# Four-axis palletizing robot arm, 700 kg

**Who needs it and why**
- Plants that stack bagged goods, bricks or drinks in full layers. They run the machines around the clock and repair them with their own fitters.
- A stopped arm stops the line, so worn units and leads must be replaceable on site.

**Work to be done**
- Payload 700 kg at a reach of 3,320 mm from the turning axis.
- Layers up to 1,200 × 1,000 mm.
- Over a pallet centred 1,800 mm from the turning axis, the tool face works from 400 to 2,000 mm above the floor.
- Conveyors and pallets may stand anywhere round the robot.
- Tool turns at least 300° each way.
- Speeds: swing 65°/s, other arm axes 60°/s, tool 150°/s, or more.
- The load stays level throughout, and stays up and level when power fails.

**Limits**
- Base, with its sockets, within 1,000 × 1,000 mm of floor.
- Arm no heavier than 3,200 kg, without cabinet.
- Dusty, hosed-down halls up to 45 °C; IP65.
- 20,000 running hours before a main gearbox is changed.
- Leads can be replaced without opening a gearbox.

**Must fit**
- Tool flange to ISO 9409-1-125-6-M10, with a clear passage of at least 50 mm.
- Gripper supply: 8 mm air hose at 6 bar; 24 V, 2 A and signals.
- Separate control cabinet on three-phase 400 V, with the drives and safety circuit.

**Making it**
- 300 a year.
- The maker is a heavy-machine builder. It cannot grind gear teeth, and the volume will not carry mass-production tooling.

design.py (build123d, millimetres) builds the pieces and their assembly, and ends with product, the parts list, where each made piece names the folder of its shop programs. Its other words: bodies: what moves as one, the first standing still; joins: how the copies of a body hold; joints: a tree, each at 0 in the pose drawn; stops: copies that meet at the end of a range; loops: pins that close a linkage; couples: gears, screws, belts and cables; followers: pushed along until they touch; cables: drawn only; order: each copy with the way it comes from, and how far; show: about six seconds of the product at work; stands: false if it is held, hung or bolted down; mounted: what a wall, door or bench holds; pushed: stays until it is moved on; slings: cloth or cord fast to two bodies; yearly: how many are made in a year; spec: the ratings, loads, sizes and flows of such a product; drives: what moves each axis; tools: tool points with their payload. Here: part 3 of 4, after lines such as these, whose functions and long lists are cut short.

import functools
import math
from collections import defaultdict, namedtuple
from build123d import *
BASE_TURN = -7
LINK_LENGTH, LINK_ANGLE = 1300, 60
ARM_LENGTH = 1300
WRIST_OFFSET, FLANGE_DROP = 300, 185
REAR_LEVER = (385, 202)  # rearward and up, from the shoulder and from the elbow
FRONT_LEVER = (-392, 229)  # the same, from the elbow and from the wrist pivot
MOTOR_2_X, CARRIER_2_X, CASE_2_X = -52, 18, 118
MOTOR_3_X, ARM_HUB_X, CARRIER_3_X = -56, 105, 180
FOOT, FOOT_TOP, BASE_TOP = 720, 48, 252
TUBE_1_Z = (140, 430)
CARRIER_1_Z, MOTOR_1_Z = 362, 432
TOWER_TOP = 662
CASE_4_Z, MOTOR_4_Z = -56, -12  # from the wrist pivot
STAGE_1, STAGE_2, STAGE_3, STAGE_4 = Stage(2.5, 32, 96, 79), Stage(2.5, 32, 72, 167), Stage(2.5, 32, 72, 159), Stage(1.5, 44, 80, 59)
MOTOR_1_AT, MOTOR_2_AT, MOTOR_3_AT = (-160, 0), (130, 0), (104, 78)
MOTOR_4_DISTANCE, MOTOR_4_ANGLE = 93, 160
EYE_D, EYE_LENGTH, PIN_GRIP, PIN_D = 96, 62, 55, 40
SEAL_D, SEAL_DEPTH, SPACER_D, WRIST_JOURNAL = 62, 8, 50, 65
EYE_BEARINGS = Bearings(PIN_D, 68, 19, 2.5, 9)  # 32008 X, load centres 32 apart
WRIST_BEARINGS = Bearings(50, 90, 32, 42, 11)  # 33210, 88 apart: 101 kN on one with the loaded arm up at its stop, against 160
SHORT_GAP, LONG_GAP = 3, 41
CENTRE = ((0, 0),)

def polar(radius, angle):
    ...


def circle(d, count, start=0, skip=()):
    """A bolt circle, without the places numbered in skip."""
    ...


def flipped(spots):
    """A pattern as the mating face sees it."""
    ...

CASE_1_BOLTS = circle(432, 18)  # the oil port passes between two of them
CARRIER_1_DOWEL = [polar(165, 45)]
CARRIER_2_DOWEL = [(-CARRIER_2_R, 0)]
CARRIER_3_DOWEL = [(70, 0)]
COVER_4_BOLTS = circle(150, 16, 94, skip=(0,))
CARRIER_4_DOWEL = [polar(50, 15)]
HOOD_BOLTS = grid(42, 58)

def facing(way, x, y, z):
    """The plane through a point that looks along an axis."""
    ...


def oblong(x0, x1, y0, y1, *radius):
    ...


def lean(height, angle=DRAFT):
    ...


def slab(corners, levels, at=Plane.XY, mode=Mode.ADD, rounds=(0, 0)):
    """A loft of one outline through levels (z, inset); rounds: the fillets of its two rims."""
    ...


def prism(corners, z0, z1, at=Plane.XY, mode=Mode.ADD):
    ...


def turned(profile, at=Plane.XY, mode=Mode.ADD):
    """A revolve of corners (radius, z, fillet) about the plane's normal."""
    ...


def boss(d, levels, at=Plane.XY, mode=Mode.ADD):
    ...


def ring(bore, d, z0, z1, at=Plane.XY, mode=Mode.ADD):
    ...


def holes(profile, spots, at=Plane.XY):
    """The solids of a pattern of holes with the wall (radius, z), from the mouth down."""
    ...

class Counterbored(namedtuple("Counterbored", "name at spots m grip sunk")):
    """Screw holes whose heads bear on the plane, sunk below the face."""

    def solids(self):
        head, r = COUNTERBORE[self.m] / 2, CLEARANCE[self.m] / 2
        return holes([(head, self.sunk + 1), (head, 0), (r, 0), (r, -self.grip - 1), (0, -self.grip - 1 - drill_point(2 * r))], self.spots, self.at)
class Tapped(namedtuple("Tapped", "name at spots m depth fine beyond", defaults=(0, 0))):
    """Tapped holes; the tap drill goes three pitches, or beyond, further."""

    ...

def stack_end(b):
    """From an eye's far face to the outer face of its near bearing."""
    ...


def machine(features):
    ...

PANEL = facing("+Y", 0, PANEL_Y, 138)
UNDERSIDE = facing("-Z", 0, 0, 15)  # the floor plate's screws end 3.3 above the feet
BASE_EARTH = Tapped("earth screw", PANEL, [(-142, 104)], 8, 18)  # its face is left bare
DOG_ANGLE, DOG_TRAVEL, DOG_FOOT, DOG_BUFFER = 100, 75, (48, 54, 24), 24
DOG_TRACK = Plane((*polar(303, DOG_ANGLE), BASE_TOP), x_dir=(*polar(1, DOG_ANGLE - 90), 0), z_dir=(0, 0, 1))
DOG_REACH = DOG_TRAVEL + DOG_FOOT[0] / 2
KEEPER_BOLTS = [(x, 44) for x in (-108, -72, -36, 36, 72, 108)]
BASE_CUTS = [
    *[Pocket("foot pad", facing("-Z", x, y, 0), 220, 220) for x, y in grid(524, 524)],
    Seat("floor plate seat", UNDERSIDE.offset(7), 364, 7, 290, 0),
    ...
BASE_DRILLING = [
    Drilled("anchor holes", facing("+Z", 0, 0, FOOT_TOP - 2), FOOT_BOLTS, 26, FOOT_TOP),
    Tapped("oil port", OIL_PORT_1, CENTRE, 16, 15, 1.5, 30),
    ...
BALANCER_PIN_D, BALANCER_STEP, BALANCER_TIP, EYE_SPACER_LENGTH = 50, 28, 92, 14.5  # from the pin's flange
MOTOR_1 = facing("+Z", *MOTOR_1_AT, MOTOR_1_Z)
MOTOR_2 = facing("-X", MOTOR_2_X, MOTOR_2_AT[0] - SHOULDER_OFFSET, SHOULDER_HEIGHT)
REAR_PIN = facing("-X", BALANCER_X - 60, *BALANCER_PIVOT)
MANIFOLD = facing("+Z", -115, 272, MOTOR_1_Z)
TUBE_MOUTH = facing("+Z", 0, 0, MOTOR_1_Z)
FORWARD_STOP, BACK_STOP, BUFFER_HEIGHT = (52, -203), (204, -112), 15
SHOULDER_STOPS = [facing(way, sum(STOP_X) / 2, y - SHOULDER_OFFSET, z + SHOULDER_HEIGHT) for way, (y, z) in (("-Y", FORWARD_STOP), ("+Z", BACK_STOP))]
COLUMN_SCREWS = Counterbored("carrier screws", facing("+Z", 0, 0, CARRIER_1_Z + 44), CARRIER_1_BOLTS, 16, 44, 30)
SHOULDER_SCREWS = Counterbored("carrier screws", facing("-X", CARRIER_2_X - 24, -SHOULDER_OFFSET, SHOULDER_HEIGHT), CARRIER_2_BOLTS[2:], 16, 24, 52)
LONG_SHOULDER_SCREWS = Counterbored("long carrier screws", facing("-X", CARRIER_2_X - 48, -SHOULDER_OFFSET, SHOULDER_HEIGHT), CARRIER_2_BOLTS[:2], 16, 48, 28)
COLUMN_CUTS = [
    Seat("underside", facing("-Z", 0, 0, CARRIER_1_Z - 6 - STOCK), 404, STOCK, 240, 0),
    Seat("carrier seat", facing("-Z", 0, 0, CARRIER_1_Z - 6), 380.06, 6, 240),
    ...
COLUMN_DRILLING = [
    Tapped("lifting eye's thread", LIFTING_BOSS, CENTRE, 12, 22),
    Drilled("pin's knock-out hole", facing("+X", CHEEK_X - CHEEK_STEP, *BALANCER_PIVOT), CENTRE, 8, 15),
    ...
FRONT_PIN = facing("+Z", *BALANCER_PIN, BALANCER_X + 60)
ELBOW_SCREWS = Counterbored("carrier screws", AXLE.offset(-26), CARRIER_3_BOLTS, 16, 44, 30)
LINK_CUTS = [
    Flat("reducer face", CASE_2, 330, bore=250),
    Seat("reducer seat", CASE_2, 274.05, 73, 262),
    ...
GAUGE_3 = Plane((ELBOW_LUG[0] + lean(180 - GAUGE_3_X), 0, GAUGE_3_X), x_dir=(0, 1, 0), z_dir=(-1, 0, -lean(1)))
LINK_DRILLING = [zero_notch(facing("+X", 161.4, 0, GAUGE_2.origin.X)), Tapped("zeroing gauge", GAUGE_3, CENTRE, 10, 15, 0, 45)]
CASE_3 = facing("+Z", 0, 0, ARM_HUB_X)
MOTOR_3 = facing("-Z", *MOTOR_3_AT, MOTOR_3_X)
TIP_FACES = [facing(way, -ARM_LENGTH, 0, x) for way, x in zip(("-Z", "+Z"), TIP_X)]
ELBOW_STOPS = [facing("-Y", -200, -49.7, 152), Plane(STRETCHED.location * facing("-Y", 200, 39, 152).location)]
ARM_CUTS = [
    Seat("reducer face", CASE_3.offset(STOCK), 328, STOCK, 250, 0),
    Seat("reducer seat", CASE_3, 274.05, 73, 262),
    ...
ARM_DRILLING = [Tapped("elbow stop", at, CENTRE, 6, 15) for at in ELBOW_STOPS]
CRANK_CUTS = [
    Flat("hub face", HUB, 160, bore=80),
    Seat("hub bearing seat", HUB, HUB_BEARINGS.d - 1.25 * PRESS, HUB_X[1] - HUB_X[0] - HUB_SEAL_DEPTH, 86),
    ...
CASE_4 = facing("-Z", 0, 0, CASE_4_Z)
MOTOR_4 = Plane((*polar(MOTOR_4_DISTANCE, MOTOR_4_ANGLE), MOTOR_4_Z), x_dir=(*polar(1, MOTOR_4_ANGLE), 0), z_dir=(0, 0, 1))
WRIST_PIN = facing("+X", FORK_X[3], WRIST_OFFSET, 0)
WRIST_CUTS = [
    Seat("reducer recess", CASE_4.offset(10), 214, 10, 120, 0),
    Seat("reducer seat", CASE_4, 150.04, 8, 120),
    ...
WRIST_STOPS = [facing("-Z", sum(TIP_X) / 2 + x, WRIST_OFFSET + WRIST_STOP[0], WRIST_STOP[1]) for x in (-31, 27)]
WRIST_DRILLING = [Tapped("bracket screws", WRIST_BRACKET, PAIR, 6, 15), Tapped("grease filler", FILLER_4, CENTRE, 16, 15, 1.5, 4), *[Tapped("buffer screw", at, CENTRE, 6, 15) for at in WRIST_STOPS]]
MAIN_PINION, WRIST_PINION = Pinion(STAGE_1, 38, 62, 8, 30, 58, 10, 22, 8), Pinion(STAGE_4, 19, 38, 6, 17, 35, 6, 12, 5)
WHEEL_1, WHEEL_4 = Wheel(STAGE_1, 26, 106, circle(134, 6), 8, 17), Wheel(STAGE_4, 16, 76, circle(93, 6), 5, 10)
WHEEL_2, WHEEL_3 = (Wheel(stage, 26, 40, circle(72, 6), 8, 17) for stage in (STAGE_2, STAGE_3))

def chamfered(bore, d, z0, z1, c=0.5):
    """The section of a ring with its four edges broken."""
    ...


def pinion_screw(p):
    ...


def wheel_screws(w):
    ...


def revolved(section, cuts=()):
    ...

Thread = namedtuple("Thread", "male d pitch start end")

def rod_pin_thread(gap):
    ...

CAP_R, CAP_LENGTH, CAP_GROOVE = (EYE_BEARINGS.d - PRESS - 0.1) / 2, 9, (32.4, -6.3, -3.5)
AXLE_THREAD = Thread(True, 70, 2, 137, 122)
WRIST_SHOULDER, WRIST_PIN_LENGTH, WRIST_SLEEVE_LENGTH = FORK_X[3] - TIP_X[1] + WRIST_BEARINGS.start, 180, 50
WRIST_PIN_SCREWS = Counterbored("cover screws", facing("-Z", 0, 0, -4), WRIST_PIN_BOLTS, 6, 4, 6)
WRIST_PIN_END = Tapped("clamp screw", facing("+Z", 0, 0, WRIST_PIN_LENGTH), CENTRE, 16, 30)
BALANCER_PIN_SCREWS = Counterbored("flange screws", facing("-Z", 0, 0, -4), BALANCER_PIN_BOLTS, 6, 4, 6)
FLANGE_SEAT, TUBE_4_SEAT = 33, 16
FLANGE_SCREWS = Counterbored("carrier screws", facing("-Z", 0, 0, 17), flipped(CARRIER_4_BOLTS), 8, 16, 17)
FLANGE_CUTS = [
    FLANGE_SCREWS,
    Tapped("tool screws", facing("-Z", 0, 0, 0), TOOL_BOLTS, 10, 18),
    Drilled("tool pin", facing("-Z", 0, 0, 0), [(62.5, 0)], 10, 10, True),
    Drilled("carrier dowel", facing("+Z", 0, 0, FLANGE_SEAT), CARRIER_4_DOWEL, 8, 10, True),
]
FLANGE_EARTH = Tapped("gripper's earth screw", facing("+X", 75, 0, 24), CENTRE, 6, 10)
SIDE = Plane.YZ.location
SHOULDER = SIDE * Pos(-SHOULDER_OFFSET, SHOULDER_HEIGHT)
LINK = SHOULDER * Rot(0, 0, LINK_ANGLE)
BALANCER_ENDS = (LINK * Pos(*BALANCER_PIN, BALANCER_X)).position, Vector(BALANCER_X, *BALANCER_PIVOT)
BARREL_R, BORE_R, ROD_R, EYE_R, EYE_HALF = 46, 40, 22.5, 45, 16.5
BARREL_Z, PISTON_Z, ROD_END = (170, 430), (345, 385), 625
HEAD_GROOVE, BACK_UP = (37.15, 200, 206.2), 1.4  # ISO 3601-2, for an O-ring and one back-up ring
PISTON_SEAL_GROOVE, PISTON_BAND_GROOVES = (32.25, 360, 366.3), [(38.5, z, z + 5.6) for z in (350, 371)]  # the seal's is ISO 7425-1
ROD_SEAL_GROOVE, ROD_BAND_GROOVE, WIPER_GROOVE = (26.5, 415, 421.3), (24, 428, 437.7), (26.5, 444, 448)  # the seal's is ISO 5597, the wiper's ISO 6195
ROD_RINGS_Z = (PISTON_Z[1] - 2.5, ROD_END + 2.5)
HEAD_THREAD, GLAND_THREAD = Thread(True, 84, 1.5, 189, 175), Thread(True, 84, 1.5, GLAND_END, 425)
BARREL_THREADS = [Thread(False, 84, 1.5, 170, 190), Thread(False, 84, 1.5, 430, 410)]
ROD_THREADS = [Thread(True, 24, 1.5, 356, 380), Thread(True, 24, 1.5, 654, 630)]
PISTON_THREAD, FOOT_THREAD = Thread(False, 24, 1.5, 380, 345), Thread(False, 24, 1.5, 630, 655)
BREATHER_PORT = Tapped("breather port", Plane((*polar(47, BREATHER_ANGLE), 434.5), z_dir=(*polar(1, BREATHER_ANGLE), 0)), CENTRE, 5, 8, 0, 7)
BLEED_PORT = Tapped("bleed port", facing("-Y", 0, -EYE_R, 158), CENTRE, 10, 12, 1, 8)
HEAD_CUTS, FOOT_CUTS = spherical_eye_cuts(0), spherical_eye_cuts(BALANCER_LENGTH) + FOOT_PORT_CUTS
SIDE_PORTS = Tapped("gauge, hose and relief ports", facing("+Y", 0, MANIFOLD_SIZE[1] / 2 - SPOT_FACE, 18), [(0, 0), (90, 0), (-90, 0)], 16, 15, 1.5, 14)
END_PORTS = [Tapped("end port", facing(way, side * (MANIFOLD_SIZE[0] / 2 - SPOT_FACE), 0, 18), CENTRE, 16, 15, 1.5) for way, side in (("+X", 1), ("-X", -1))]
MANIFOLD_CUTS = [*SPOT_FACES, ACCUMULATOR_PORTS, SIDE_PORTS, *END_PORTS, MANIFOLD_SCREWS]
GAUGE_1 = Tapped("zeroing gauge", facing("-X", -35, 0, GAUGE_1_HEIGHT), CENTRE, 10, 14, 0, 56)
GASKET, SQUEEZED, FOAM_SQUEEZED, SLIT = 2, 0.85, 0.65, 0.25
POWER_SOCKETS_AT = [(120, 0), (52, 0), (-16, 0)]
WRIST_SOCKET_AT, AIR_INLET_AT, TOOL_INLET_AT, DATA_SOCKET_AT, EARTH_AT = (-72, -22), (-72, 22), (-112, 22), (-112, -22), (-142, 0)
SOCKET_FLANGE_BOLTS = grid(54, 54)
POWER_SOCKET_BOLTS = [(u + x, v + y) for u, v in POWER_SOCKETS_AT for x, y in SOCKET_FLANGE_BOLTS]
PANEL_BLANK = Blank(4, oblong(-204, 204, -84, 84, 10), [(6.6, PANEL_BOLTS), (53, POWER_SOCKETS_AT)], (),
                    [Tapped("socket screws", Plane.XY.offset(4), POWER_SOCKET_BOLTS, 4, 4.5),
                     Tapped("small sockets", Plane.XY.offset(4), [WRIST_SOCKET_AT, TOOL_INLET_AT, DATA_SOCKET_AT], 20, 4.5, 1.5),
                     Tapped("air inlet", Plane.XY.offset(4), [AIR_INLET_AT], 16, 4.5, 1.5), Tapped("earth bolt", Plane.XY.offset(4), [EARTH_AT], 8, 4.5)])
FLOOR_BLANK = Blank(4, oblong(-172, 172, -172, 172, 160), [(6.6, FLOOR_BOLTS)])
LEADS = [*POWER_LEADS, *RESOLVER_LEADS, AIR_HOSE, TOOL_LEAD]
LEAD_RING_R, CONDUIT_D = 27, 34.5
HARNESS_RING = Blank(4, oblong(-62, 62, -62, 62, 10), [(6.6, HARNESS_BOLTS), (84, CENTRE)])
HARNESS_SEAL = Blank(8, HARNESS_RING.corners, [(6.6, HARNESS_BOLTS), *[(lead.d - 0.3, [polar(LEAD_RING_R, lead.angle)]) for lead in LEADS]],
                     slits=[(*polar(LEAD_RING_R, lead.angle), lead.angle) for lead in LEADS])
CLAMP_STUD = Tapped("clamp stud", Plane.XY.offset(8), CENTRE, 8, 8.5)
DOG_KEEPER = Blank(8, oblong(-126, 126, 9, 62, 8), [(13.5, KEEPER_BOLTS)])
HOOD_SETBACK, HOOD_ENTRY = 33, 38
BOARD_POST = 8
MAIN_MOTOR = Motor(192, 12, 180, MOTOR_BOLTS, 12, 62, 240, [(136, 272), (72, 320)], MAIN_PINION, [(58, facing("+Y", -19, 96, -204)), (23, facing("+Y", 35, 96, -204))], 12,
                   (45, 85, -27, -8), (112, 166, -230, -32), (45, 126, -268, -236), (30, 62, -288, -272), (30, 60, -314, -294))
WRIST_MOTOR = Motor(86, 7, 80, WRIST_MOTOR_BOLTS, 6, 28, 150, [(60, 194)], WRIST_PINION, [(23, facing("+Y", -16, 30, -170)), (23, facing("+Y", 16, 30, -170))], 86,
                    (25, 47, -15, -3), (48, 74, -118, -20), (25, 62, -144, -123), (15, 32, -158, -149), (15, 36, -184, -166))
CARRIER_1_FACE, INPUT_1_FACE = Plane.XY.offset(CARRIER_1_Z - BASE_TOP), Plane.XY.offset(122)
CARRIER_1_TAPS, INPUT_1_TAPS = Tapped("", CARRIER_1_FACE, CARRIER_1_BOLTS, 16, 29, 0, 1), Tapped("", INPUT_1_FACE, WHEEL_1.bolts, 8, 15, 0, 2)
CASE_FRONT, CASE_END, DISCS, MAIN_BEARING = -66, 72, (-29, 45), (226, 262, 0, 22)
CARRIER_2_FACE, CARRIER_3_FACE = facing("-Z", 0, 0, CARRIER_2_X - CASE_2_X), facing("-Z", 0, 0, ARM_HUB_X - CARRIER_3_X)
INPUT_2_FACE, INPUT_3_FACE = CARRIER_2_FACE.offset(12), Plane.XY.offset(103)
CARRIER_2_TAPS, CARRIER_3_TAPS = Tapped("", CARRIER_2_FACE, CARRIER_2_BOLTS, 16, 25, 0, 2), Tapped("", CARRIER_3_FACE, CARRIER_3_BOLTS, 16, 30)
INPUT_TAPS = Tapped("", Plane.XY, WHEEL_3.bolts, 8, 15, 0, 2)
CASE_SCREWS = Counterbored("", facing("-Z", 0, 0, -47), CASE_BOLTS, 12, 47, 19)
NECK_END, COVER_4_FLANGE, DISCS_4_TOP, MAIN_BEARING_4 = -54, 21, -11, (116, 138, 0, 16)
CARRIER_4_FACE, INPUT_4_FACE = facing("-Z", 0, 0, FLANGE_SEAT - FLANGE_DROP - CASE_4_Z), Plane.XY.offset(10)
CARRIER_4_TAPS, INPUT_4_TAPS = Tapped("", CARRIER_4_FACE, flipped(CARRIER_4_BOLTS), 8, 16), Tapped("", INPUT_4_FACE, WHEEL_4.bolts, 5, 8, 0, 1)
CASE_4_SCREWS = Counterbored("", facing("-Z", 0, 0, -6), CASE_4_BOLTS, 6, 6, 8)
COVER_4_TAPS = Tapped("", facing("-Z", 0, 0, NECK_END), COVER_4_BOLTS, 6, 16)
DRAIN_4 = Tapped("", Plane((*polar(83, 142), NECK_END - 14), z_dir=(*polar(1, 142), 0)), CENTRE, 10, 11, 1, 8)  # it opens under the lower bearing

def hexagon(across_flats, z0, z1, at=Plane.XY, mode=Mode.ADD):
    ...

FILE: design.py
def diamond_pin(d, grip, head, height, land):
    """A round shank under a head that is relieved to two lands on the y axis: in a reamed hole of d it gives 0.2 each way along x"""
    top = math.sqrt(head ** 2 - land ** 2) / 2
    flank = lean(top, 30)
    with BuildPart() as pin:
        boss(d, [(-grip, d / 10), (d / 10 - grip, 0), (0, 0)])
        boss(head, [(0, 0), (height - 3, 0), (height, 0.8)])
        for turn in (0, 180):
            prism([(land / 2 + flank, 0), (land / 2 - flank, -2 * top), (d, 0), (land / 2 - flank, 2 * top)], 0, height, Plane.XY.rotated((0, 0, turn)), Mode.SUBTRACT)
    return pin.part


# ================================================================ bought: fittings; a thread points to -z from the face that bears
def make_oil_plug():
    with BuildPart() as plug:
        turned([(0, -12), (8, -12), (8, 0), (10.5, 0), (10.5, 3), (9.5, 4), (0, 4)])
        hexagon(8, -3, 4, mode=Mode.SUBTRACT)
    return plug.part


def make_blanking_plug():
    with BuildPart() as plug:
        turned([(0, -10), (6, -10), (6, 0), (10, 0), (10, 1), (8, 2), (0, 2)])
        hexagon(5, -4, 2, mode=Mode.SUBTRACT)
    return plug.part


def flush_plug(thread, length):
    with BuildPart() as plug:
        boss(thread, [(-length, 1), (1 - length, 0), (0, 0)])
        hexagon(thread / 2, -length / 2, 0, mode=Mode.SUBTRACT)
    return plug.part


def hex_fitting(thread, length, across_flats, body, bore=0):
    """A threaded stub under a hexagon 8 high."""
    with BuildPart() as fitting:
        turned([(bore / 2, -length), (thread / 2, -length), (thread / 2, 8), *body, (bore / 2, body[-1][1])])
        hexagon(across_flats, 0, 8)
        if bore:
            boss(bore, [(-1, 0), (9, 0)], mode=Mode.SUBTRACT)
    return fitting.part


def zeroing_gauge(feeler):
    """Its sprung feeler stands back until the dial probe is screwed on in place of the cap."""
    cartridge = hex_fitting(10, 12, 14, [(6, 8), (6, 14), (5, 15)])
    with BuildPart() as gauge:
        add(cartridge)
        boss(4, [(-feeler, 1.7), (2 - feeler, 0), (-12, 0)])
    return gauge.part


def make_long_zeroing_gauge():
    """Its feeler is pushed out to the column's skirt, and read, at its tail behind the block."""
    cartridge = hex_fitting(10, 11, 19, [(9, 8), (9, 22), (7, 24)])
    with BuildPart() as gauge:
        add(cartridge)
        boss(6, [(-64, 0), (25, 0), (28, 2.7)])
    return gauge.part


def make_filling_valve():
    return hex_fitting(16, 12, 22, [(6, 8), (6, 16), (9, 16), (9, 32)])


def make_relief_valve():
    return hex_fitting(16, 12, 24, [(11, 8), (11, 48), (8, 48), (8, 56)])


def make_let_down_valve():
    return hex_fitting(16, 12, 22, [(9, 8), (9, 24), (5, 24), (5, 34)])


def make_hose_fitting():
    return hex_fitting(16, 12, 22, [(9, 8), (9, 22)], 8)


HOSE_OUTLET = facing("-Y", 0, -34, 22)


def make_hose_elbow():
    body = hex_fitting(16, 12, 22, [(10.5, 8), (10.5, 32), (8.5, 34)])
    with BuildPart() as elbow:
        add(body)
        boss(18, [(-34, 0), (0, 0)], HOSE_OUTLET)
        boss(9, [(-12, 0), (27, 0)], mode=Mode.SUBTRACT)
        boss(8, [(-34, 0), (0, 0)], HOSE_OUTLET, Mode.SUBTRACT)
    return elbow.part


def make_breather():
    return hex_fitting(5, 5, 7, [(3, 8), (3, 10)], 2.5)


def split_ring(groove, wall):
    """A split ring that fills its groove out to the wall that it runs on."""
    floor, z0, z1 = groove
    with BuildPart() as band:
        ring(2 * min(floor, wall), 2 * max(floor, wall), 0.05, z1 - z0 - 0.05)
        prism(oblong(0, BARREL_R, -0.5, 0.5), 0, z1 - z0, mode=Mode.SUBTRACT)
    return band.part


def make_head_o_ring():
    """The squeeze spreads it along its groove."""
    return revolved(oblong(HEAD_GROOVE[0] - 0.35, BORE_R + 0.35, 0, 4.4, 1.7))


def sliding_seal(groove, wall):
    """It fills its groove, and its lip is drawn 0.4 into the wall."""
    floor, z0, z1 = groove
    out = math.copysign(1, wall - floor)
    return revolved([(floor - 0.3 * out, z0 + 0.1), (wall - 0.6 * out, z0 + 0.1), (wall + 0.4 * out, z0 + 1.5), (wall - 0.3 * out, z1 - 0.1), (floor - 0.3 * out, z1 - 0.1)])


def make_pressure_gauge():
    return hex_fitting(16, 12, 22, [(7, 8), (7, 30), (20, 30), (20, 52), (18, 54)])


def make_air_inlet():
    return hex_fitting(16, 12, 24, [(10, 8), (10, 12), (12, 12), (12, 22), (9, 24)], 8)


COUPLING_INLET = facing("+X", 12, 0, 17)


def angled_coupling(lead):
    body = hex_fitting(16, 16, 24, [(10, 8), (10, 11), (12, 11), (12, 23), (9, 25)])
    with BuildPart() as coupling:
        add(body)
        boss(8, [(-16, 0), (22, 0)], mode=Mode.SUBTRACT)
        boss(lead.d - 1, [(-12, 0), (1, 0)], COUPLING_INLET, Mode.SUBTRACT)
    return coupling.part


def hex_nut(thread, across_flats, height):
    with BuildPart() as nut:
        hexagon(across_flats, 0, height)
        Hole(thread / 2)
    return nut.part


def make_hose_tail():
    grooves = [corner for z in (48, 96) for corner in ((11, z), (9, z + 1), (9, z + 3), (11, z + 4))]
    return revolved([(8, 0), (11, 0), *grooves, (10, 140), (8, 142), (4, 142), (4, 16), (8, 16)])


def make_accumulator():
    with BuildPart() as vessel:
        turned([(0, -14), (10, -14), (10, 0), (18, 0), (18, 20), (90, 20, 66), (90, 232, 70), (12, 232), (12, 242), (0, 242)])
        hexagon(41, 0, 16)
        turned([(0, -14), (5, -14), (5, 34), (76, 34, 54), (76, 218, 58), (0, 218)], mode=Mode.SUBTRACT)
    return vessel.part


def make_bellows():
    folds, start, end = 13, 454, ROD_END - 2
    inside = [(36, 440), *[(36 + 8.5 * (k % 2), start + (end - start) * k / (2 * folds)) for k in range(2 * folds + 1)], (36, 637)]
    cuffs = [[(35.2, z) for z in ends] for ends in ((637, ROD_END), (452, 440))]
    return revolved([(r + 2, z) for r, z in inside] + cuffs[0] + inside[-2:0:-1] + cuffs[1])

def motor_plug(thread, length, cable):
    r = thread / 2
    return revolved([(r, 0), (r + 2.5, 0), (r + 2.5, 20), (r + 1, 22), (r + 1, length - 12), (cable / 2 + 3, length - 8), (cable / 2 + 3, length), (0, length), (0, 13), (r, 13)])


def make_power_socket():
    with BuildPart() as socket:
        prism(oblong(-33, 33, -33, 33, 5), 0, 4)
        turned([(0, -16), (26, -16), (26, 0), (29, 0), (29, 32), (25, 32), (25, 12), (0, 12)])
        add(holes([(2.25, 4), (2.25, 0)], SOCKET_FLANGE_BOLTS) + holes([(5, 12), (5, 0)], circle(30, 4, 45)) + holes([(1, 12), (1, 0)], circle(36, 2)), mode=Mode.SUBTRACT)
    return socket.part


def make_data_socket():
    return hex_fitting(20, 10, 27, [(11.5, 8), (11.5, 24)])


LUG_SHEET, LUG_MOUTH, CONTACT_WASHER = 2, facing("+X", 26, 0, 4.5), (8.4, 16, 0, 1.4)


def make_earth_lug():
    with BuildPart() as lug:
        prism([(-8, -8, 7), (14, -8, 5), (14, 8, 5), (-8, 8, 7)], 0, LUG_SHEET)
        boss(8.6, [(-15, 0), (0, 0)], LUG_MOUTH)
        boss(6, [(-12, 0), (0, 0)], LUG_MOUTH, Mode.SUBTRACT)
        Hole(4.2)
    return lug.part


HOOD_SCREWS = Counterbored("", Plane.XY.offset(10), HOOD_BOLTS, 6, 10, 56)
BOX_OUTLET = facing("+X", 30, 0, HOOD_ENTRY)


def conduit_hood(straight):
    """The leads pass unbroken: straight on to a grommet, or round a bend and out through the floor."""
    with BuildPart() as hood:
        slab(oblong(-30, 30, -36, 36, 5), [(0, 0), (66, 0)], rounds=(0, 3))
        entry = facing("-X", -30, 0, HOOD_ENTRY)
        ring(20, 40, -2, 24, entry)
        boss(CONDUIT_D + 0.5, [(-30, 0), (24, 0)], entry, Mode.SUBTRACT)
        if straight:
            boss(44, [(-40, 0), (0, 0)], BOX_OUTLET, Mode.SUBTRACT)
        else:
            prism(oblong(-27, 22, -21, 21, 14), 0, 60, mode=Mode.SUBTRACT)
        machine([HOOD_SCREWS])
    return hood.part


CLAMP_HEIGHT = 26


def make_conduit_clamp():
    with BuildPart() as clamp:
        turned([(0, -8), (4, -8), (4, 0), (14, 0), (14, 8), (0, 8)])
        turned([(17.5, -16), (21, -16), (21, -9), (23, -8), (23, 8), (21, 9), (21, 16), (17.5, 16)], facing("+X", 0, 0, CLAMP_HEIGHT))
    return clamp.part


def make_conduit_protector():
    return revolved(chamfered(CONDUIT_D + 0.5, 42, -8, 8, 1.5))


def grommet(d, ways):
    """d: its free diameter, for a hole of 44; ways: the diameter and place of each lead. Its slits are left out"""
    with BuildPart() as seal:
        turned([(0, -12), (21.8, -12), (d / 2, -9), (d / 2, 0), (25, 0), (25, 3.5), (0, 3.5)])
        for d, spot in ways:
            with Locations(spot):
                Hole(d / 2)
    return seal.part


def make_grommet():
    return grommet(46.8, [(lead.d, lead.in_arm) for lead in LEADS if lead.in_arm])


def make_conduit_grommet():
    return grommet(46.2, [(lead.d, (-lead.in_conduit[0], lead.in_conduit[1])) for lead in LEADS if lead.in_conduit])


def make_buffer_block():
    with BuildPart() as buffer:
        slab(oblong(-18, 18, -28, 28, 6), [(0, 0), (BUFFER_HEIGHT, 0)], rounds=(0, 2))
        machine([Counterbored("", Plane.XY.offset(4), CENTRE, 6, 4, 11)])
    return buffer.part


def make_dog_buffer():
    half = DOG_FOOT[1] / 2
    with BuildPart() as buffer:
        prism([(0, -half), (DOG_BUFFER, -half, 7), (DOG_BUFFER, half, 7), (0, half)], 0, DOG_FOOT[2] - 2)
    return buffer.part


def make_board_post():
    with BuildPart() as post:
        hexagon(5.5, 0, BOARD_POST)
        boss(3, [(-6, 0), (0, 0)])
        boss(3, [(2, 0), (BOARD_POST, 0)], mode=Mode.SUBTRACT)
    return post.part


# ================================================================ the pieces
WHITE, BLACK, STEEL = "#ecedeb paint", "#1e1f21 paint", "steel"
IRON, ALLOY, C45, MILD, STRUCTURAL, ALUMINIUM, NBR = "ductile iron", "alloy steel 42CrMo4", "steel C45", "mild steel S235", "structural steel S355", "aluminium 6061-T6", "rubber NBR"
PIECES = {}


def threads_of(features):
    listed = [thread for f in features if isinstance(f, Tapped) for thread in f.threads()]
    listed += [{"male": f.male, "d": f.d, "pitch": f.pitch, "from": (0, 0, f.start), "to": (0, 0, f.end)} for f in features if isinstance(f, Thread)]
    return {"threads": listed} if listed else {}


def made(name, material, finish, *features):
    PIECES[name] = {"folder": name.lower().replace(" ", "_"), "material": material, "finish": finish, **threads_of(features)}


def bought(name, sold_as, finish, grams, *features, material="steel", **more):
    PIECES[name] = {"bought": sold_as, "finish": finish, "material": material, "grams": grams, **threads_of(features), **more}


def stub(d, pitch, length):
    return Thread(True, d, pitch, 0, -length)


# The iron is EN-GJS-600-3, and the 42CrMo4 is bought quenched and tempered
made("Base", IRON, WHITE, *BASE_CUTS, *BASE_DRILLING)
made("Column", IRON, WHITE, *COLUMN_CUTS, *COLUMN_DRILLING)
made("Link arm", IRON, WHITE, *LINK_CUTS, *LINK_DRILLING)
made("Arm", IRON, WHITE, *ARM_CUTS, *ARM_DRILLING)
made("Wrist housing", IRON, WHITE, *WRIST_CUTS, *WRIST_DRILLING)
made("Bell crank", IRON, WHITE, *CRANK_CUTS)
for piece in ("Rod anchor", "Rear rod", "Upper rod"):
    made(piece, IRON, WHITE)
made("Rod pin", ALLOY, "blackened steel", rod_pin_thread(SHORT_GAP))
made("Long rod pin", ALLOY, "blackened steel", rod_pin_thread(LONG_GAP))
for piece in ("Seal sleeve", "Long seal sleeve", "Eye spacer", "Wrist spacer", "Column tube", "Wrist tube"):
    made(piece, C45, "blackened steel")
made("Eye cap", ALUMINIUM, WHITE)
made("Hub cap", ALUMINIUM, WHITE)
made("Crank axle", ALLOY, WHITE, AXLE_THREAD)
made("Wrist pin", ALLOY, WHITE, WRIST_PIN_END)
made("Wrist sleeve", C45, WHITE)
made("Balancer pin", ALLOY, "blackened steel")
made("Tool flange", C45, "blackened steel", *FLANGE_CUTS, FLANGE_EARTH)
made("Cylinder head", ALLOY, BLACK, HEAD_THREAD, BLEED_PORT)
made("Cylinder barrel", ALLOY, BLACK, *BARREL_THREADS)
made("Cylinder gland", C45, BLACK, GLAND_THREAD, BREATHER_PORT)
made("Piston", C45, "blackened steel", PISTON_THREAD)
made("Piston rod", "hardened shaft steel", "chrome", *ROD_THREADS)
made("Rod foot", ALLOY, BLACK, FOOT_THREAD, *FOOT_CUTS)
made("Manifold", C45, "blackened steel", *MANIFOLD_CUTS)
made("Gauge block", MILD, WHITE, GAUGE_1)
made("Stop dog", ALLOY, "blackened steel")
made("Dog keeper", STRUCTURAL, WHITE)
made("Connector panel", MILD, WHITE, *PANEL_BLANK.tapped)
made("Board lid", MILD, WHITE)
made("Arm cover", "aluminium 5052-H32", WHITE)
for piece in ("Panel gasket", "Lid gasket", "Floor gasket", "Harness seal", "Triple cable grip", "Twin cable grip"):
    made(piece, NBR, "black rubber")
made("Cover gasket", "foam", "black rubber")  # closed-cell EPDM, which four corner screws can squeeze all round
made("Floor plate", MILD, WHITE)
made("Elbow ring cover", "steel DC01", WHITE)
made("Harness ring", MILD, BLACK)
made("Link clamp plate", MILD, BLACK, CLAMP_STUD)
made("Crank clamp plate", MILD, BLACK, CLAMP_STUD)
made("Conduit bracket", STRUCTURAL, BLACK)
made("Tool bracket", STRUCTURAL, BLACK)
made("Resolver board", "FR4", "green plastic")

MAIN_SERVO = "AC servomotor 190 frame, 320 long, 400 V, 48 N m at standstill, 150 N m peak, to 5000 rpm, with 24 V brake and resolver"
WRIST_SERVO = "AC servomotor 86 frame 400 V, 5 N m, 16 N m peak, 3000 rpm, with 24 V brake and resolver"
SOCKET_PITCH = {58: 2, 23: 1}
MOTOR_PARTS = {"housing": BLACK, "rotor": STEEL, "winding": "copper", "brake": "blackened steel", "resolver": "brass", "front bearing": STEEL, "rear bearing": STEEL}
for kind, sold_as, sizes, masses in (("Main", MAIN_SERVO, MAIN_MOTOR, (11500, 12500, 16000, 2700, 300, 420, 200)), ("Wrist", WRIST_SERVO, WRIST_MOTOR, (1300, 1100, 1400, 400, 90, 80, 30))):
    for (part, finish), grams in zip(MOTOR_PARTS.items(), masses):
        bought(f"{kind} motor {part}", sold_as, finish, grams, material={"housing": "aluminium", "winding": "copper"}.get(part, "steel"))
    PIECES[f"{kind} motor housing"]["threads"] = [{"male": True, "d": d, "pitch": SOCKET_PITCH[d], "from": at.offset(4).origin, "to": at.offset(16).origin} for d, at in sizes.sockets]

GEAR = "ground spur gear, module {:g}, {} teeth, 16MnCr5 case hardened to 60 HRC, ISO 1328 grade 5"
for kind, sizes, grams in (("Main", MAIN_PINION, 1150), ("Wrist", WRIST_PINION, 500)):
    bought(f"{kind} pinion", GEAR.format(sizes.stage.module, sizes.stage.pinion), STEEL, grams, pinion_screw(sizes))
for kind, stage, grams in (("Column", STAGE_1, 7250), ("Shoulder", STAGE_2, 4750), ("Elbow", STAGE_3, 4750), ("Wrist", STAGE_4, 800)):
    bought(f"{kind} gear", GEAR.format(stage.module, stage.wheel), STEEL, grams)

# Ratings are for 6,000 h at 15 rpm; a reducer bears 2.5 times as much at start and stop, and 5 times in an emergency stop.
# Those of shoulder and elbow are ordered with discs half as wide again as in the stock 4.9 kN m unit of their diameter.
# At their mean speeds in palletizing, 2 and 3.4 rpm, they last 6,000 h under the full load at its longest lever
MAIN_REDUCER_TORQUE = 7000
MAIN_REDUCER = f"cycloidal reducer 324 x 172, {{}}:1, {MAIN_REDUCER_TORQUE / 1000:g} kN m, with tapered roller main bearings for 30 kN m of tilt"
COLUMN_REDUCER = f"hollow cycloidal reducer 470, {STAGE_1.reducer}:1, 10 kN m, with tapered roller main bearings for 50 kN m of tilt"
WRIST_REDUCER = f"hollow cycloidal reducer 212 x 103, {STAGE_4.reducer}:1, 490 N m, with tapered roller main bearings for 2.4 kN m of tilt and 12 kN of pull"
REDUCER_PARTS = {"case": WHITE, "carrier": STEEL, "input": STEEL, "bearing": STEEL, "seal": "black rubber"}
for kind, sold_as, masses, taps in (
        ("Column", COLUMN_REDUCER, (62000, 82000, 9000, 4200, 400), {"carrier": CARRIER_1_TAPS, "input": INPUT_1_TAPS}),
        ("Shoulder", MAIN_REDUCER.format(STAGE_2.reducer), (19000, 51000, 4500, 1900, 200), {"carrier": CARRIER_2_TAPS, "input": INPUT_TAPS}),
        ("Elbow", MAIN_REDUCER.format(STAGE_3.reducer), (18000, 50000, 4500, 1900, 200), {"carrier": CARRIER_3_TAPS, "input": INPUT_TAPS}),
        ("Wrist", WRIST_REDUCER, (3900, 5000, 1300, 430, 30), {"case": COVER_4_TAPS, "carrier": CARRIER_4_TAPS, "input": INPUT_4_TAPS})):
    for (part, finish), grams in zip(REDUCER_PARTS.items(), masses):
        bought(f"{kind} reducer {part}", sold_as, finish, grams, taps.get(part), material=NBR if part == "seal" else "steel")
bought("Wrist reducer cover", WRIST_REDUCER, WHITE, 1400, DRAIN_4)

bought("Pivot bearing cone", "tapered roller bearing 32008 X", STEEL, 190)
bought("Pivot bearing cup", "tapered roller bearing 32008 X", STEEL, 90)
bought("Hub bearing cone", "tapered roller bearing 32014 X", STEEL, 570)
bought("Hub bearing cup", "tapered roller bearing 32014 X", STEEL, 270)
bought("Wrist bearing cone", "tapered roller bearing 33210", STEEL, 580)
bought("Wrist bearing cup", "tapered roller bearing 33210", STEEL, 280)
for part, grams in (("inner", 270), ("outer", 290)):
    bought(f"Spherical bearing {part}", "maintenance-free spherical plain bearing GE 50 UK-2RS, PTFE fabric, 440 kN dynamic", STEEL, grams)
LIP_SEALS = {"Pivot seal": (SPACER_D, SEAL_D, 7), "Wrist pivot seal": (WRIST_JOURNAL, WRIST_BEARINGS.d, 10), "Hub seal": (85, 100, 9), "Column tube seal": (90, 110, 12), "Wrist tube seal": (68, 85, 10)}
for piece, size in LIP_SEALS.items():
    bought(piece, "radial shaft seal DIN 3760 {} x {} x {} NBR".format(*size), "black rubber", size[1] // 2, material=NBR)
for bore, cord in ((398, 3), (280, 3), (276, 3), (200, 3), (100, 3), (154, 2), (76, 2), (73, 3.55), (64, 2), (21.2, 2.65)):
    bought(f"O-ring {bore}", f"O-ring {bore} x {cord} NBR", "black rubber", math.ceil(bore / 30), material=NBR)
bought("Piston seal", "hydraulic piston seal 80 x 64.5 x 6.3, polyurethane on an NBR ring, 400 bar", "black rubber", 14, material=NBR)
bought("Back-up ring", "split back-up ring 74.3 x 80 x 1.4 PTFE", "white plastic", 2, material="PTFE", flexible=True)
bought("Piston guide band", "guide strip 5.6 x 1.5 of bronze-filled PTFE, cut for a bore of 80", "brown plastic", 6, material="PTFE", flexible=True)
bought("Rod guide band", "guide strip 9.7 x 1.5 of bronze-filled PTFE, cut for a rod of 45", "brown plastic", 6, material="PTFE", flexible=True)
bought("Rod seal", "hydraulic rod seal 45 x 53 x 6.3 NBR", "black rubber", 4, material=NBR)
bought("Rod wiper", "rod wiper 45 x 53 x 4 NBR", "black rubber", 3, material=NBR)
bought("Breather", "sintered breather filter M5, 10 um", "brass", 3, stub(5, 0.8, 5), material="brass")
bought("Pivot circlip", "circlip DIN 472 68 x 2.5", "blackened steel", 20, material="spring steel", flexible=True)
bought("Hub circlip", "circlip SB 110 x 2.5 for bores", "blackened steel", 26, material="spring steel", flexible=True)
bought("Pivot shim", "support washer DIN 988 40 x 50 x 2.5, ground to suit", STEEL, 14)
bought("Hub shim", "support washer 70 x 85 x 2.5, ground to suit", STEEL, 36)
bought("Pivot locknut", "self-locking bearing nut M40 x 1.5, with a steel friction ring", STEEL, 100, Thread(False, PIN_D, 1.5, 0, 11))
bought("Hub locknut", "self-locking bearing nut M70 x 2, with a steel friction ring", STEEL, 280, Thread(False, 70, 2, 0, 14))
DIAMOND_PINS = {"Diamond pin 12": (12, 16, 11.9, 14, 3), "Diamond pin 8": (8, 11, 7.9, 9, 2)}
for (piece, size), grams in zip(DIAMOND_PINS.items(), (22, 7)):
    bought(piece, "hardened diamond locating pin, shank {} m6 x {}, head {} x {} with lands of {}".format(*size), STEEL, grams)
bought("Main key", "parallel key DIN 6885 A 10 x 8 x 40", STEEL, 24)
bought("Wrist key", "parallel key DIN 6885 A 6 x 6 x 22", STEEL, 6)
bought("Oil plug", "screw plug DIN 908 M16 x 1.5 with seal", "blackened steel", 25, stub(16, 1.5, 12))
bought("Blanking plug", "screw-in blanking plug M12", "#ecedeb plastic", 2, stub(12, 1.75, 10), material="PA6")
bought("Taper plug", "self-sealing taper plug DIN 906 M16 x 1.5", "blackened steel", 12, stub(16, 1.5, 10))
bought("Drain plug", "self-sealing taper plug DIN 906 M10 x 1", "blackened steel", 4, stub(10, 1, 8))
bought("Zeroing gauge", "zeroing gauge cartridge M10 with feeler and cap", WHITE, 30, stub(10, 1.5, 12))
bought("Elbow zeroing gauge", "zeroing gauge cartridge M10 with cap and a feeler 65 long", WHITE, 35, stub(10, 1.5, 12))
bought("Long zeroing gauge", "zeroing gauge cartridge M10, feeler with 40 mm of travel", "blackened steel", 70, stub(10, 1.5, 11))
bought("Filling valve", "filling check valve M16 x 1.5 with ED seal, 400 bar", "zinc steel", 80, stub(16, 1.5, 12))
bought("Hose fitting", "hydraulic hose fitting M16 x 1.5 with ED seal, 400 bar", "zinc steel", 55, stub(16, 1.5, 12))
bought("Hose elbow", "adjustable 90 degree hydraulic hose fitting M16 x 1.5 with seal, 400 bar", "zinc steel", 130, stub(16, 1.5, 12))
bought("Pressure gauge", "pressure gauge 40 mm, 600 bar", "stainless steel", 130, stub(16, 1.5, 12))
bought("Relief valve", "safety relief valve M16 x 1.5, sealed at 380 bar", "zinc steel", 160, stub(16, 1.5, 12))
bought("Let-down valve", "let-down needle valve M16 x 1.5 with ED seal, 400 bar, with a capped outlet", "zinc steel", 90, stub(16, 1.5, 12))
bought("Bleed plug", "self-sealing bleed plug M10 x 1, 400 bar", "blackened steel", 4, stub(10, 1, 8))
bought("Accumulator", "diaphragm accumulator 2.8 l, 400 bar, nitrogen", BLACK, 14500, stub(20, 1.5, 14))
bought("Bellows", "rod bellows 72 x 93 of coated fabric, with elastic cuffs and a breather", "black rubber", 120, material="fabric")
bought("Air coupling", "bulkhead swivel elbow M16 x 1.5 for 8 mm air hose, 10 bar", "zinc steel", 70, stub(16, 1.5, 16))
bought("Air inlet", "bulkhead quick coupling M16 x 1.5 for 8 mm air hose, 10 bar", "zinc steel", 65, stub(16, 1.5, 12))
bought("Tool socket", "keyed angled bulkhead socket M16 x 1.5, 8 poles, 24 V 2 A", "zinc steel", 60, stub(16, 1.5, 16), material="brass")
bought("Coupling nut", "bulkhead nut M16 x 1.5", "zinc steel", 18, Thread(False, 16, 1.5, 0, 8))
bought("Hose tail", "gripper hose tail with bend guard, M16 x 1.5", "black plastic", 60, Thread(False, 16, 1.5, 0, 16), material="PA6")
bought("Power plug", "keyed M58 motor power plug, 6 poles, 630 V 150 A, IP67", "black plastic", 620, Thread(False, 58, SOCKET_PITCH[58], 0, 13), material="zinc")
bought("Small plug", "keyed M23 motor plug", "black plastic", 90, Thread(False, 23, SOCKET_PITCH[23], 0, 13), material="zinc")
bought("Power socket", "keyed M58 flange connector with gasket, 6 poles, 630 V 150 A", "grey paint", 420, material="zinc")
bought("Wrist power socket", "keyed M23 panel connector, 6 poles, 630 V 28 A", "zinc steel", 60, stub(20, 1.5, 10), material="brass")
bought("Tool inlet", "keyed M23 panel connector, 8 poles, 24 V 2 A", "zinc steel", 60, stub(20, 1.5, 10), material="brass")
bought("Data socket", "keyed M23 panel connector, 24 V and RS-485", "zinc steel", 60, stub(20, 1.5, 10), material="brass")
bought("Conduit hood", "flanged 90 degree elbow for NW 29 conduit, with its own face seal, IP66", "black plastic", 180, material="PA6")
bought("Junction box", "flanged straight lead-through box for NW 29 conduit, IP66", "black plastic", 220, material="PA6")
bought("Conduit clamp", "conduit holder NW 29 with M8 stud", "dark grey plastic", 45, stub(8, 1.25, 8), material="PA6")
bought("Conduit protector", "clip-on wear ring for NW 29 conduit", "black plastic", 8, material="PA6")
bought("Grommet", "slit sealing grommet 44 for four leads", "black rubber", 25, material=NBR)
bought("Conduit grommet", "slit sealing grommet 44 for six leads", "black rubber", 22, material=NBR)
bought("Buffer block", "polyurethane buffer 36 x 56 x 15 on a steel base", "black rubber", 70, material="TPU")
bought("Stop buffer", "natural polyurethane buffer 36 x 56 x 15 on a steel base", "#e6e6e1 plastic", 70, material="TPU")
bought("Dog buffer", "polyurethane buffer pad 54 x 22 x 24", "black rubber", 36, material="TPU")
bought("Board post", "hexagon spacer M3 x 8, male and female", "brass", 2, stub(3, 0.5, 6), Thread(False, 3, 0.5, BOARD_POST, 2), material="brass")
bought("Earth lug", "crimp ring terminal 16 mm2 for M8, tinned", "zinc steel", 9, material="copper")
bought("Contact washer", "toothed contact washer M8", "zinc steel", 2)
for piece, size in (("Set screw M8", "ISO4026 M8x8"), ("Set screw M5", "ISO4026 M5x6"), ("Dowel 12", "ISO2338 12x30"), ("Earth nut", "ISO4032 M8")):
    PIECES[piece] = {"bought": size}

# ================================================================ places, in the order of assembly
BASE = Rot(0, 0, BASE_TURN)
COLUMN = Location()
ELBOW = SHOULDER * Pos(*polar(LINK_LENGTH, LINK_ANGLE))
WRIST = Pos(ELBOW.position - (0, ARM_LENGTH + WRIST_OFFSET, 0))
ANCHOR = SIDE * Pos(0, TOWER_TOP)
REAR_ROD = SHOULDER * Pos(*REAR_LEVER) * Rot(0, 0, LINK_ANGLE)
UPPER_ROD = ELBOW * Pos(FRONT_LEVER[0] - ARM_LENGTH, FRONT_LEVER[1])
BALANCER = Plane(BALANCER_ENDS[0], x_dir=(1, 0, 0), z_dir=BALANCER_ENDS[1] - BALANCER_ENDS[0]).location
OVER = Rot(180, 0, 0)
UP, DOWN, NEAR, FAR = (0, 0, 1), (0, 0, -1), (1, 0, 0), (-1, 0, 0)
PLACES, BODIES, JOINS, STEPS = defaultdict(list), defaultdict(list), [], [[]]


def copy_of(piece, body, place):
    PLACES[piece].append(place)
    BODIES[body].append(name := f"{piece}-{len(PLACES[piece])}")
    return name


def axis_of(place, sign=1):
    return Plane(place).z_dir * sign


def step(names, way, travel, **more):
    STEPS[-1].append({"put": names, **({"from": way, "travel": travel} if STEPS[-1] else {}), **more})


def put(piece, body, place, way=1, travel=60, pressed=None):
    """One copy in a step of its own. It comes from way, or from its own +z (1) or -z (-1)."""
    name = copy_of(piece, body, place)
    step([name], axis_of(place, way) if isinstance(way, int) else way, travel)
    if pressed:
        JOINS.append([name, pressed, "press"])
    return name


def aside():
    STEPS.append([])


def bring(group, way, travel, **more):
    """Puts in what was built since aside()."""
    steps = STEPS.pop()
    STEPS[-1].append({"group": group, "steps": steps})
    step(["@" + group], way, travel, **more)


# Screws are class 12.9, tightened to torque; they, the set screws and the counterbalance's threads go in with locking compound
SCREW_FINISHES = {(16, 70): WHITE, (12, 70): WHITE, (6, 20): WHITE, (6, 14): "blackened steel"}


def screws(m, length, body, frame, at, spots, lift=0, room=40):
    piece = f"Screw M{m}x{length}"
    PIECES[piece] = {"bought": f"ISO4762 M{m}x{length}", "finish": SCREW_FINISHES.get((m, length), "zinc steel")}
    step([copy_of(piece, body, frame * at.location * Pos(x, y, lift)) for x, y in spots], axis_of(frame * at.location), length + room)


def sunk_screws(feature, length, body, frame):
    screws(feature.m, length, body, frame, feature.at, feature.spots)


def face_o_ring(bore, body, face):
    put(f"O-ring {bore}", body, face * Pos(0, 0, -1.15), travel=120)


def reducer(kind, case, carrier, drive, bearings, seal, *more):
    """case, carrier, drive: the body and place of each; bearings: their heights in the case; seal: its place there, lip to the oil; more: further parts, each with its place."""
    names = [copy_of(f"{kind} reducer {part}", *where) for part, where in (("case", case), ("carrier", carrier), ("input", drive))]
    names += [copy_of(f"{kind} reducer {part}", case[0], case[1] * place) for part, place in (*[("bearing", Pos(0, 0, z)) for z in bearings], ("seal", seal), *more)]
    step(names, UP, 200)
    return names[1]


def clocking_pin(d, body, face, spot, carrier):
    """The carrier's spigot centres the next link and the pin only clocks it, so its lands lie along the bolt circle."""
    put(f"Diamond pin {d}", body, face * Pos(*spot) * Rot(0, 0, math.degrees(math.atan2(spot[1], spot[0]))), pressed=carrier)


def motor(kind, sizes, body, rotor, frame, face, turn, rotor_turn, gear=None):
    """A motor with its key and pinion, on a machined face."""
    flange = frame * face.location * OVER
    housing, shaft, p = flange * Rot(0, 0, turn), flange * Rot(0, 0, rotor_turn), sizes.pinion
    aside()
    step([copy_of(f"{kind} motor {part}", *((rotor, shaft) if part == "rotor" else (body, housing))) for part in MOTOR_PARTS], UP, 0)
    put(f"{kind} key", rotor, shaft, Plane(shaft).x_dir, 20)
    if kind == "Main":
        put("O-ring 100", body, housing * Pos(0, 0, 2.75), travel=80)
    put(gear or f"{kind} pinion", rotor, shaft, travel=70)
    put(f"Set screw M{p.screw}", rotor, shaft * pinion_screw(p).at.location * Pos(0, 0, -1), travel=30)
    bring(rotor + " motor", axis_of(flange, -1), 320)
    screws(sizes.m, 25 if kind == "Main" else 16, body, frame, face, sizes.bolts, sizes.flange)
    ends = []
    for d, at in sizes.sockets:
        put("Power plug" if d == 58 else "Small plug", body, housing * at.offset(4).location, travel=16)
        ends.append(housing * at.offset(4 + PLUG_LENGTH[d]).location)
    return ends


def tapered_bearing(kind, housing, shaft, place, way):
    """housing and shaft are (body, copy)."""
    cup, cone = copy_of(f"{kind} bearing cup", housing[0], place), copy_of(f"{kind} bearing cone", shaft[0], place)
    step([cup, cone], way, 90)
    JOINS.extend([[cup, housing[1], "press"], [cone, shaft[1], "press"]])


def bearing_pair(kind, b, housing, shaft, at):
    """Two bearings back to back in the eye whose far face is at, with circlip and shim between them, and their nut."""
    middle = at * Pos(0, 0, b.start + b.width)
    tapered_bearing(kind, housing, shaft, middle * OVER, axis_of(at))
    put(f"{kind} circlip", housing[0], middle)
    put(f"{kind} shim", shaft[0], middle)
    tapered_bearing(kind, housing, shaft, middle * Pos(0, 0, b.gap), axis_of(at))
    put(f"{kind} locknut", shaft[0], at * Pos(0, 0, stack_end(b)))


def rod_pin(body, holder, at, gap=SHORT_GAP):
    """at: the far face of the eye that will turn on the pin."""
    pin = put("Rod pin" if gap == SHORT_GAP else "Long rod pin", body, at * Pos(0, 0, -gap - PIN_GRIP), -1, 170, holder)
    put("Seal sleeve" if gap == SHORT_GAP else "Long seal sleeve", body, at * Pos(0, 0, -gap), travel=110)
    return body, pin


def close_eye(housing, shaft, at):
    put("Pivot seal", housing[0], at * Pos(0, 0, 0.5), travel=80, pressed=housing[1])
    bearing_pair("Pivot", EYE_BEARINGS, housing, shaft, at)
    aside()
    cap = put("Eye cap", housing[0], at * Pos(0, 0, EYE_LENGTH))
    seal = put("O-ring 64", housing[0], at * Pos(0, 0, EYE_LENGTH + sum(CAP_GROOVE[1:]) / 2), -1, pressed=cap)
    bring(cap.lower(), axis_of(at), 60)
    JOINS.append([seal, housing[1], "press"])


def cover(piece, gasket, body, frame, at, blank, m=6, length=16, rubber=GASKET, squeezed=SQUEEZED, fit_out=None):
    """fit_out adds what is screwed to the cover before it goes on."""
    gap = squeezed * rubber
    put(gasket, body, frame * at.offset((gap - rubber) / 2).location)
    if fit_out:
        aside()
    put(piece, body, frame * at.offset(gap).location)
    if fit_out:
        fit_out()
        bring(piece.lower(), axis_of(frame * at.location), 60)
    screws(m, length, body, frame, at, blank.holes[0][1], gap + blank.thickness)


def screwed_buffer(piece, body, frame, at, turn=0):
    put(piece, body, frame * at.location * Rot(0, 0, turn))
    screws(6, 14, body, frame, at, CENTRE, 4)


def fit_out_panel():
    for spot in POWER_SOCKETS_AT:
        put("Power socket", "base", PANEL_FACE * Pos(*spot))
    screws(4, 10, "base", PANEL_FACE, Plane.XY, POWER_SOCKET_BOLTS, 4)
    for piece, spot in (("Wrist power socket", WRIST_SOCKET_AT), ("Data socket", DATA_SOCKET_AT), ("Tool inlet", TOOL_INLET_AT), ("Air inlet", AIR_INLET_AT)):
        put(piece, "base", PANEL_FACE * Pos(*spot))
    screws(8, 25, "base", PANEL_FACE, facing("-Z", *EARTH_AT, -PANEL_BLANK.thickness), CENTRE)
    put("Earth nut", "base", PANEL_FACE * Pos(*EARTH_AT))
    put("Earth lug", "base", EARTH_LUGS[0])
    put("Earth nut", "base", EARTH_LUGS[0] * Pos(0, 0, LUG_SHEET))


PANEL_FACE = BASE * PANEL.offset(SQUEEZED * GASKET + PANEL_BLANK.thickness).location
EARTH_POINT = BASE * PANEL.location * Pos(*BASE_EARTH.spots[0])
EARTH_LUGS = PANEL_FACE * Pos(*EARTH_AT, 6.8) * Rot(0, 0, 150), EARTH_POINT * Pos(0, 0, CONTACT_WASHER[3]) * Rot(0, 0, 180)
PLUG_LENGTH = {58: 84, 23: 46}
ELBOW_MESH = math.degrees(math.atan2(MOTOR_3_AT[1], MOTOR_3_AT[0]))
FLANGE_TURN = -8
MAIN_BEARINGS_AT = (DISCS[0] - MAIN_BEARING[3], DISCS[1])

# base and axis 1
put("Base", "base", BASE)
cover("Floor plate", "Floor gasket", "base", BASE, UNDERSIDE, FLOOR_BLANK)
put("Column tube", "base", Pos(0, 0, TUBE_1_Z[0]), travel=130, pressed="Base-1")
DOG = BASE * DOG_TRACK.offset(-DOG_FOOT[2]).location
for turn in (180, 0):
    JOINS.append([put("Dog buffer", "base", DOG * Rot(0, 0, turn) * Pos(DOG_REACH, 0)), "Base-1", "glue"])
put("Stop dog", "stop dog", DOG)
put("Dog keeper", "base", BASE * DOG_TRACK.location)
screws(12, 30, "base", BASE, DOG_TRACK, KEEPER_BOLTS, DOG_KEEPER.thickness)
aside()
case, drive = BASE * Pos(0, 0, BASE_TOP), Pos(0, 0, BASE_TOP) * Rot(0, 0, 180 / STAGE_1.wheel)
carrier = reducer("Column", ("base", case), ("column", Pos(0, 0, BASE_TOP)), ("input 1", drive), (-76, 30), Pos(0, 0, 71) * OVER)
face_o_ring(398, "base", case * OVER)
face_o_ring(280, "column", Pos(0, 0, CARRIER_1_Z))
clocking_pin(12, "column", Pos(0, 0, CARRIER_1_Z), CARRIER_1_DOWEL[0], carrier)
put("Column gear", "input 1", drive * INPUT_1_FACE.location)
sunk_screws(wheel_screws(WHEEL_1), 30, "input 1", drive * INPUT_1_FACE.location)
bring("reducer 1", UP, 300)
screws(16, 70, "base", case, Plane.XY, CASE_1_BOLTS, 40)
put("Column", "column", COLUMN, travel=220)
sunk_screws(COLUMN_SCREWS, 70, "column", COLUMN)
put("Column tube seal", "column", Pos(0, 0, MOTOR_1_Z - 1) * OVER, UP, 40, "Column-1")
cover("Harness ring", "Harness seal", "column", COLUMN, TUBE_MOUTH, HARNESS_RING, 6, 25, HARNESS_SEAL.thickness)
MOTOR_1_PLUGS = motor("Main", MAIN_MOTOR, "column", "rotor 1", COLUMN, MOTOR_1, 90, 0)
for at in SHOULDER_STOPS:
    screwed_buffer("Buffer block", "column", COLUMN, at)

# link arm and axis 2
aside()
put("Link arm", "link arm", LINK)
put("Elbow zeroing gauge", "link arm", LINK * GAUGE_3.location)
aside()
case, output = LINK * Pos(0, 0, CASE_2_X), SHOULDER * Pos(0, 0, CASE_2_X)
drive = output * INPUT_2_FACE.location * Rot(0, 0, 180 / STAGE_2.wheel)
carrier = reducer("Shoulder", ("link arm", case), ("column", output), ("input 2", drive), MAIN_BEARINGS_AT, Pos(0, 0, CASE_FRONT + 1))
face_o_ring(276, "link arm", case)
face_o_ring(200, "column", output * CARRIER_2_FACE.location)
clocking_pin(12, "column", output * CARRIER_2_FACE.location, CARRIER_2_DOWEL[0], carrier)
put("Shoulder gear", "input 2", drive)
sunk_screws(wheel_screws(WHEEL_2), 30, "input 2", drive)
bring("reducer 2", FAR, 100)
sunk_screws(CASE_SCREWS, 70, "link arm", case)
bring("link arm", NEAR, 400)

sunk_screws(SHOULDER_SCREWS, 45, "column", COLUMN)
sunk_screws(LONG_SHOULDER_SCREWS, 70, "column", COLUMN)
MOTOR_2_PLUGS = motor("Main", MAIN_MOTOR, "column", "rotor 2", COLUMN, MOTOR_2, -90, 0)

# arm and axis 3
aside()
put("Arm", "arm", ELBOW)
aside()
case, output = ELBOW * CASE_3.location * OVER, LINK * Pos(LINK_LENGTH, 0, ARM_HUB_X) * OVER
drive = case * INPUT_3_FACE.location * Rot(0, 0, 180 / STAGE_3.wheel - ELBOW_MESH)
carrier = reducer("Elbow", ("arm", case), ("link arm", output), ("input 3", drive), MAIN_BEARINGS_AT, Pos(0, 0, CASE_FRONT + 1))
face_o_ring(276, "arm", case)
face_o_ring(100, "link arm", output * CARRIER_3_FACE.location)
clocking_pin(12, "link arm", output * CARRIER_3_FACE.location, CARRIER_3_DOWEL[0], carrier)
put("Elbow gear", "input 3", drive)
sunk_screws(wheel_screws(WHEEL_3), 30, "input 3", drive)
bring("reducer 3", NEAR, 220)
sunk_screws(CASE_SCREWS, 70, "arm", case)
JOINS.append([put("Elbow ring cover", "arm", case * Pos(0, 0, CASE_FRONT) * OVER), "Elbow reducer case-1", "glue"])
for at in ELBOW_STOPS:
    screwed_buffer("Stop buffer", "arm", ELBOW, at, 90)
bring("arm", FAR, 300)
sunk_screws(ELBOW_SCREWS, 70, "link arm", LINK)
MOTOR_3_PLUGS = motor("Main", MAIN_MOTOR, "arm", "rotor 3", ELBOW, MOTOR_3, 90, 180 + ELBOW_MESH)

# wrist and axis 4
tip = ELBOW * Pos(-ARM_LENGTH, 0)
for number, at in enumerate(TIP_FACES):
    face = ELBOW * at.location
    seat = face * Pos(0, 0, -WRIST_BEARINGS.start - WRIST_BEARINGS.width)
    if number:
        put("Wrist spacer", "wrist", seat * OVER, -1, 100)
    tapered_bearing("Wrist", ("arm", "Arm-1"), ("wrist", "Wrist pin-1"), seat, axis_of(face))
    put("Wrist pivot seal", "arm", face * Pos(0, 0, -0.5) * OVER, -1, pressed="Arm-1")
aside()
put("Wrist housing", "wrist", WRIST)
put("Wrist tube seal", "wrist", WRIST * CASE_4.offset(-40).location, travel=110, pressed="Wrist housing-1")
for at in WRIST_STOPS:
    screwed_buffer("Buffer block", "wrist", WRIST, at, 90)
aside()
case = WRIST * Pos(0, 0, CASE_4_Z)
output, drive = case * Rot(0, 0, FLANGE_TURN), case * Rot(0, 0, MOTOR_4_ANGLE + 180 / STAGE_4.wheel)
carrier = reducer("Wrist", ("wrist", case), ("flange", output), ("input 4", drive), (NECK_END - MAIN_BEARING_4[3], DISCS_4_TOP), Pos(0, 0, -91), ("cover", Pos()))
screws(6, 35, "wrist", case, COVER_4_TAPS.at, COVER_4_BOLTS, COVER_4_FLANGE)
put("Drain plug", "wrist", case * DRAIN_4.at.offset(-1).location, travel=30)  # it is open while grease is pumped in at the filler
put("O-ring 154", "wrist", case * Pos(0, 0, -0.8), travel=80)
put("O-ring 76", "flange", output * CARRIER_4_FACE.offset(-0.8).location)
clocking_pin(8, "flange", output * CARRIER_4_FACE.location, flipped(CARRIER_4_DOWEL)[0], carrier)
put("Wrist gear", "input 4", drive * INPUT_4_FACE.location)
sunk_screws(wheel_screws(WHEEL_4), 16, "input 4", drive * INPUT_4_FACE.location)
bring("reducer 4", DOWN, 100)
sunk_screws(CASE_4_SCREWS, 20, "wrist", case)
aside()
FLANGE = WRIST * Pos(0, 0, -FLANGE_DROP) * Rot(0, 0, FLANGE_TURN)
put("Tool flange", "flange", FLANGE)
put("Wrist tube", "flange", FLANGE * Pos(0, 0, TUBE_4_SEAT), pressed="Tool flange-1")
screws(6, 8, "flange", FLANGE, FLANGE_EARTH.at, CENTRE)
bring("flange", DOWN, 180)
sunk_screws(FLANGE_SCREWS, 30, "flange", FLANGE)
MOTOR_4_PLUGS = motor("Wrist", WRIST_MOTOR, "wrist", "rotor 4", WRIST, MOTOR_4, 90, 180)  # on flange sealant
bring("wrist", (0, -1, 0), 200)
pin = WRIST * WRIST_PIN.location * OVER
put("Wrist pin", "wrist", pin, -1, 200)
sunk_screws(WRIST_PIN_SCREWS, 16, "wrist", pin)
sleeve = pin * Pos(0, 0, WRIST_SHOULDER + 2 * WRIST_BEARINGS.width + WRIST_BEARINGS.gap)
put("Wrist sleeve", "wrist", sleeve, travel=80)
screws(16, 40, "wrist", sleeve, Plane.XY, CENTRE, WRIST_SLEEVE_LENGTH)

# counterbalance
EYES = (("cylinder", "Cylinder head-1", "link arm", LINK * FRONT_PIN.location * OVER), ("plunger", "Rod foot-1", "column", REAR_PIN.location * OVER))
for _, _, holder, pin in EYES:
    put("Eye spacer", holder, pin * Pos(0, 0, BALANCER_TIP - EYE_SPACER_LENGTH), -1, 130)
aside()
put("Piston rod", "plunger", BALANCER)
for height, way in zip(ROD_RINGS_Z, (-1, 1)):
    put("O-ring 21.2", "plunger", BALANCER * Pos(0, 0, height), way)
put("Piston", "plunger", BALANCER, -1)
put("Piston seal", "plunger", BALANCER, -1)
for (_, height, _), way in zip(PISTON_BAND_GROOVES, (-1, 1)):
    put("Piston guide band", "plunger", BALANCER * Pos(0, 0, height), way, 300)
put("Cylinder barrel", "cylinder", BALANCER, -1, 120)
aside()
put("Cylinder gland", "cylinder", BALANCER)
put("Rod guide band", "cylinder", BALANCER * Pos(0, 0, ROD_BAND_GROOVE[1]))
put("Rod seal", "cylinder", BALANCER, -1)
put("Rod wiper", "cylinder", BALANCER)
bring("gland", axis_of(BALANCER), 260)
aside()
put("Cylinder head", "cylinder", BALANCER)
put("Back-up ring", "cylinder", BALANCER * Pos(0, 0, HEAD_GROOVE[1]))
put("O-ring 73", "cylinder", BALANCER * Pos(0, 0, HEAD_GROOVE[1] + BACK_UP + 0.1))
put("Bleed plug", "cylinder", BALANCER * BLEED_PORT.at.offset(-1).location)
bring("cylinder head", axis_of(BALANCER, -1), 60)
put("Bellows", "plunger", BALANCER, travel=230)
put("Rod foot", "plunger", BALANCER)
for body, eye, holder, pin in EYES:
    outer = copy_of("Spherical bearing outer", body, pin * Pos(0, 0, 60))
    step([outer, copy_of("Spherical bearing inner", holder, pin * Pos(0, 0, 60))], NEAR, 60)
    JOINS.append([outer, eye, "press"])
bring("counterbalance", axis_of(BALANCER * Rot(8, 0, 0), -1), 1000, turn={"at": BALANCER_ENDS[1], "axis": NEAR, "angle": 8})
for _, _, holder, pin in EYES:
    put("Eye spacer", holder, pin * Pos(0, 0, BALANCER_STEP + EYE_SPACER_LENGTH) * OVER, 1, 80)
    put("Balancer pin", holder, pin, -1, 140)
    sunk_screws(BALANCER_PIN_SCREWS, 14, holder, pin)
aside()
block = MANIFOLD.location
put("Manifold", "column", block)
put("Let-down valve", "column", block * END_PORTS[0].at.location)
put("Relief valve", "column", block * SIDE_PORTS.at.location * Pos(*SIDE_PORTS.spots[2]))
put("Filling valve", "column", block * END_PORTS[1].at.location)
put("Pressure gauge", "column", block * SIDE_PORTS.at.location * Pos(*SIDE_PORTS.spots[0]))
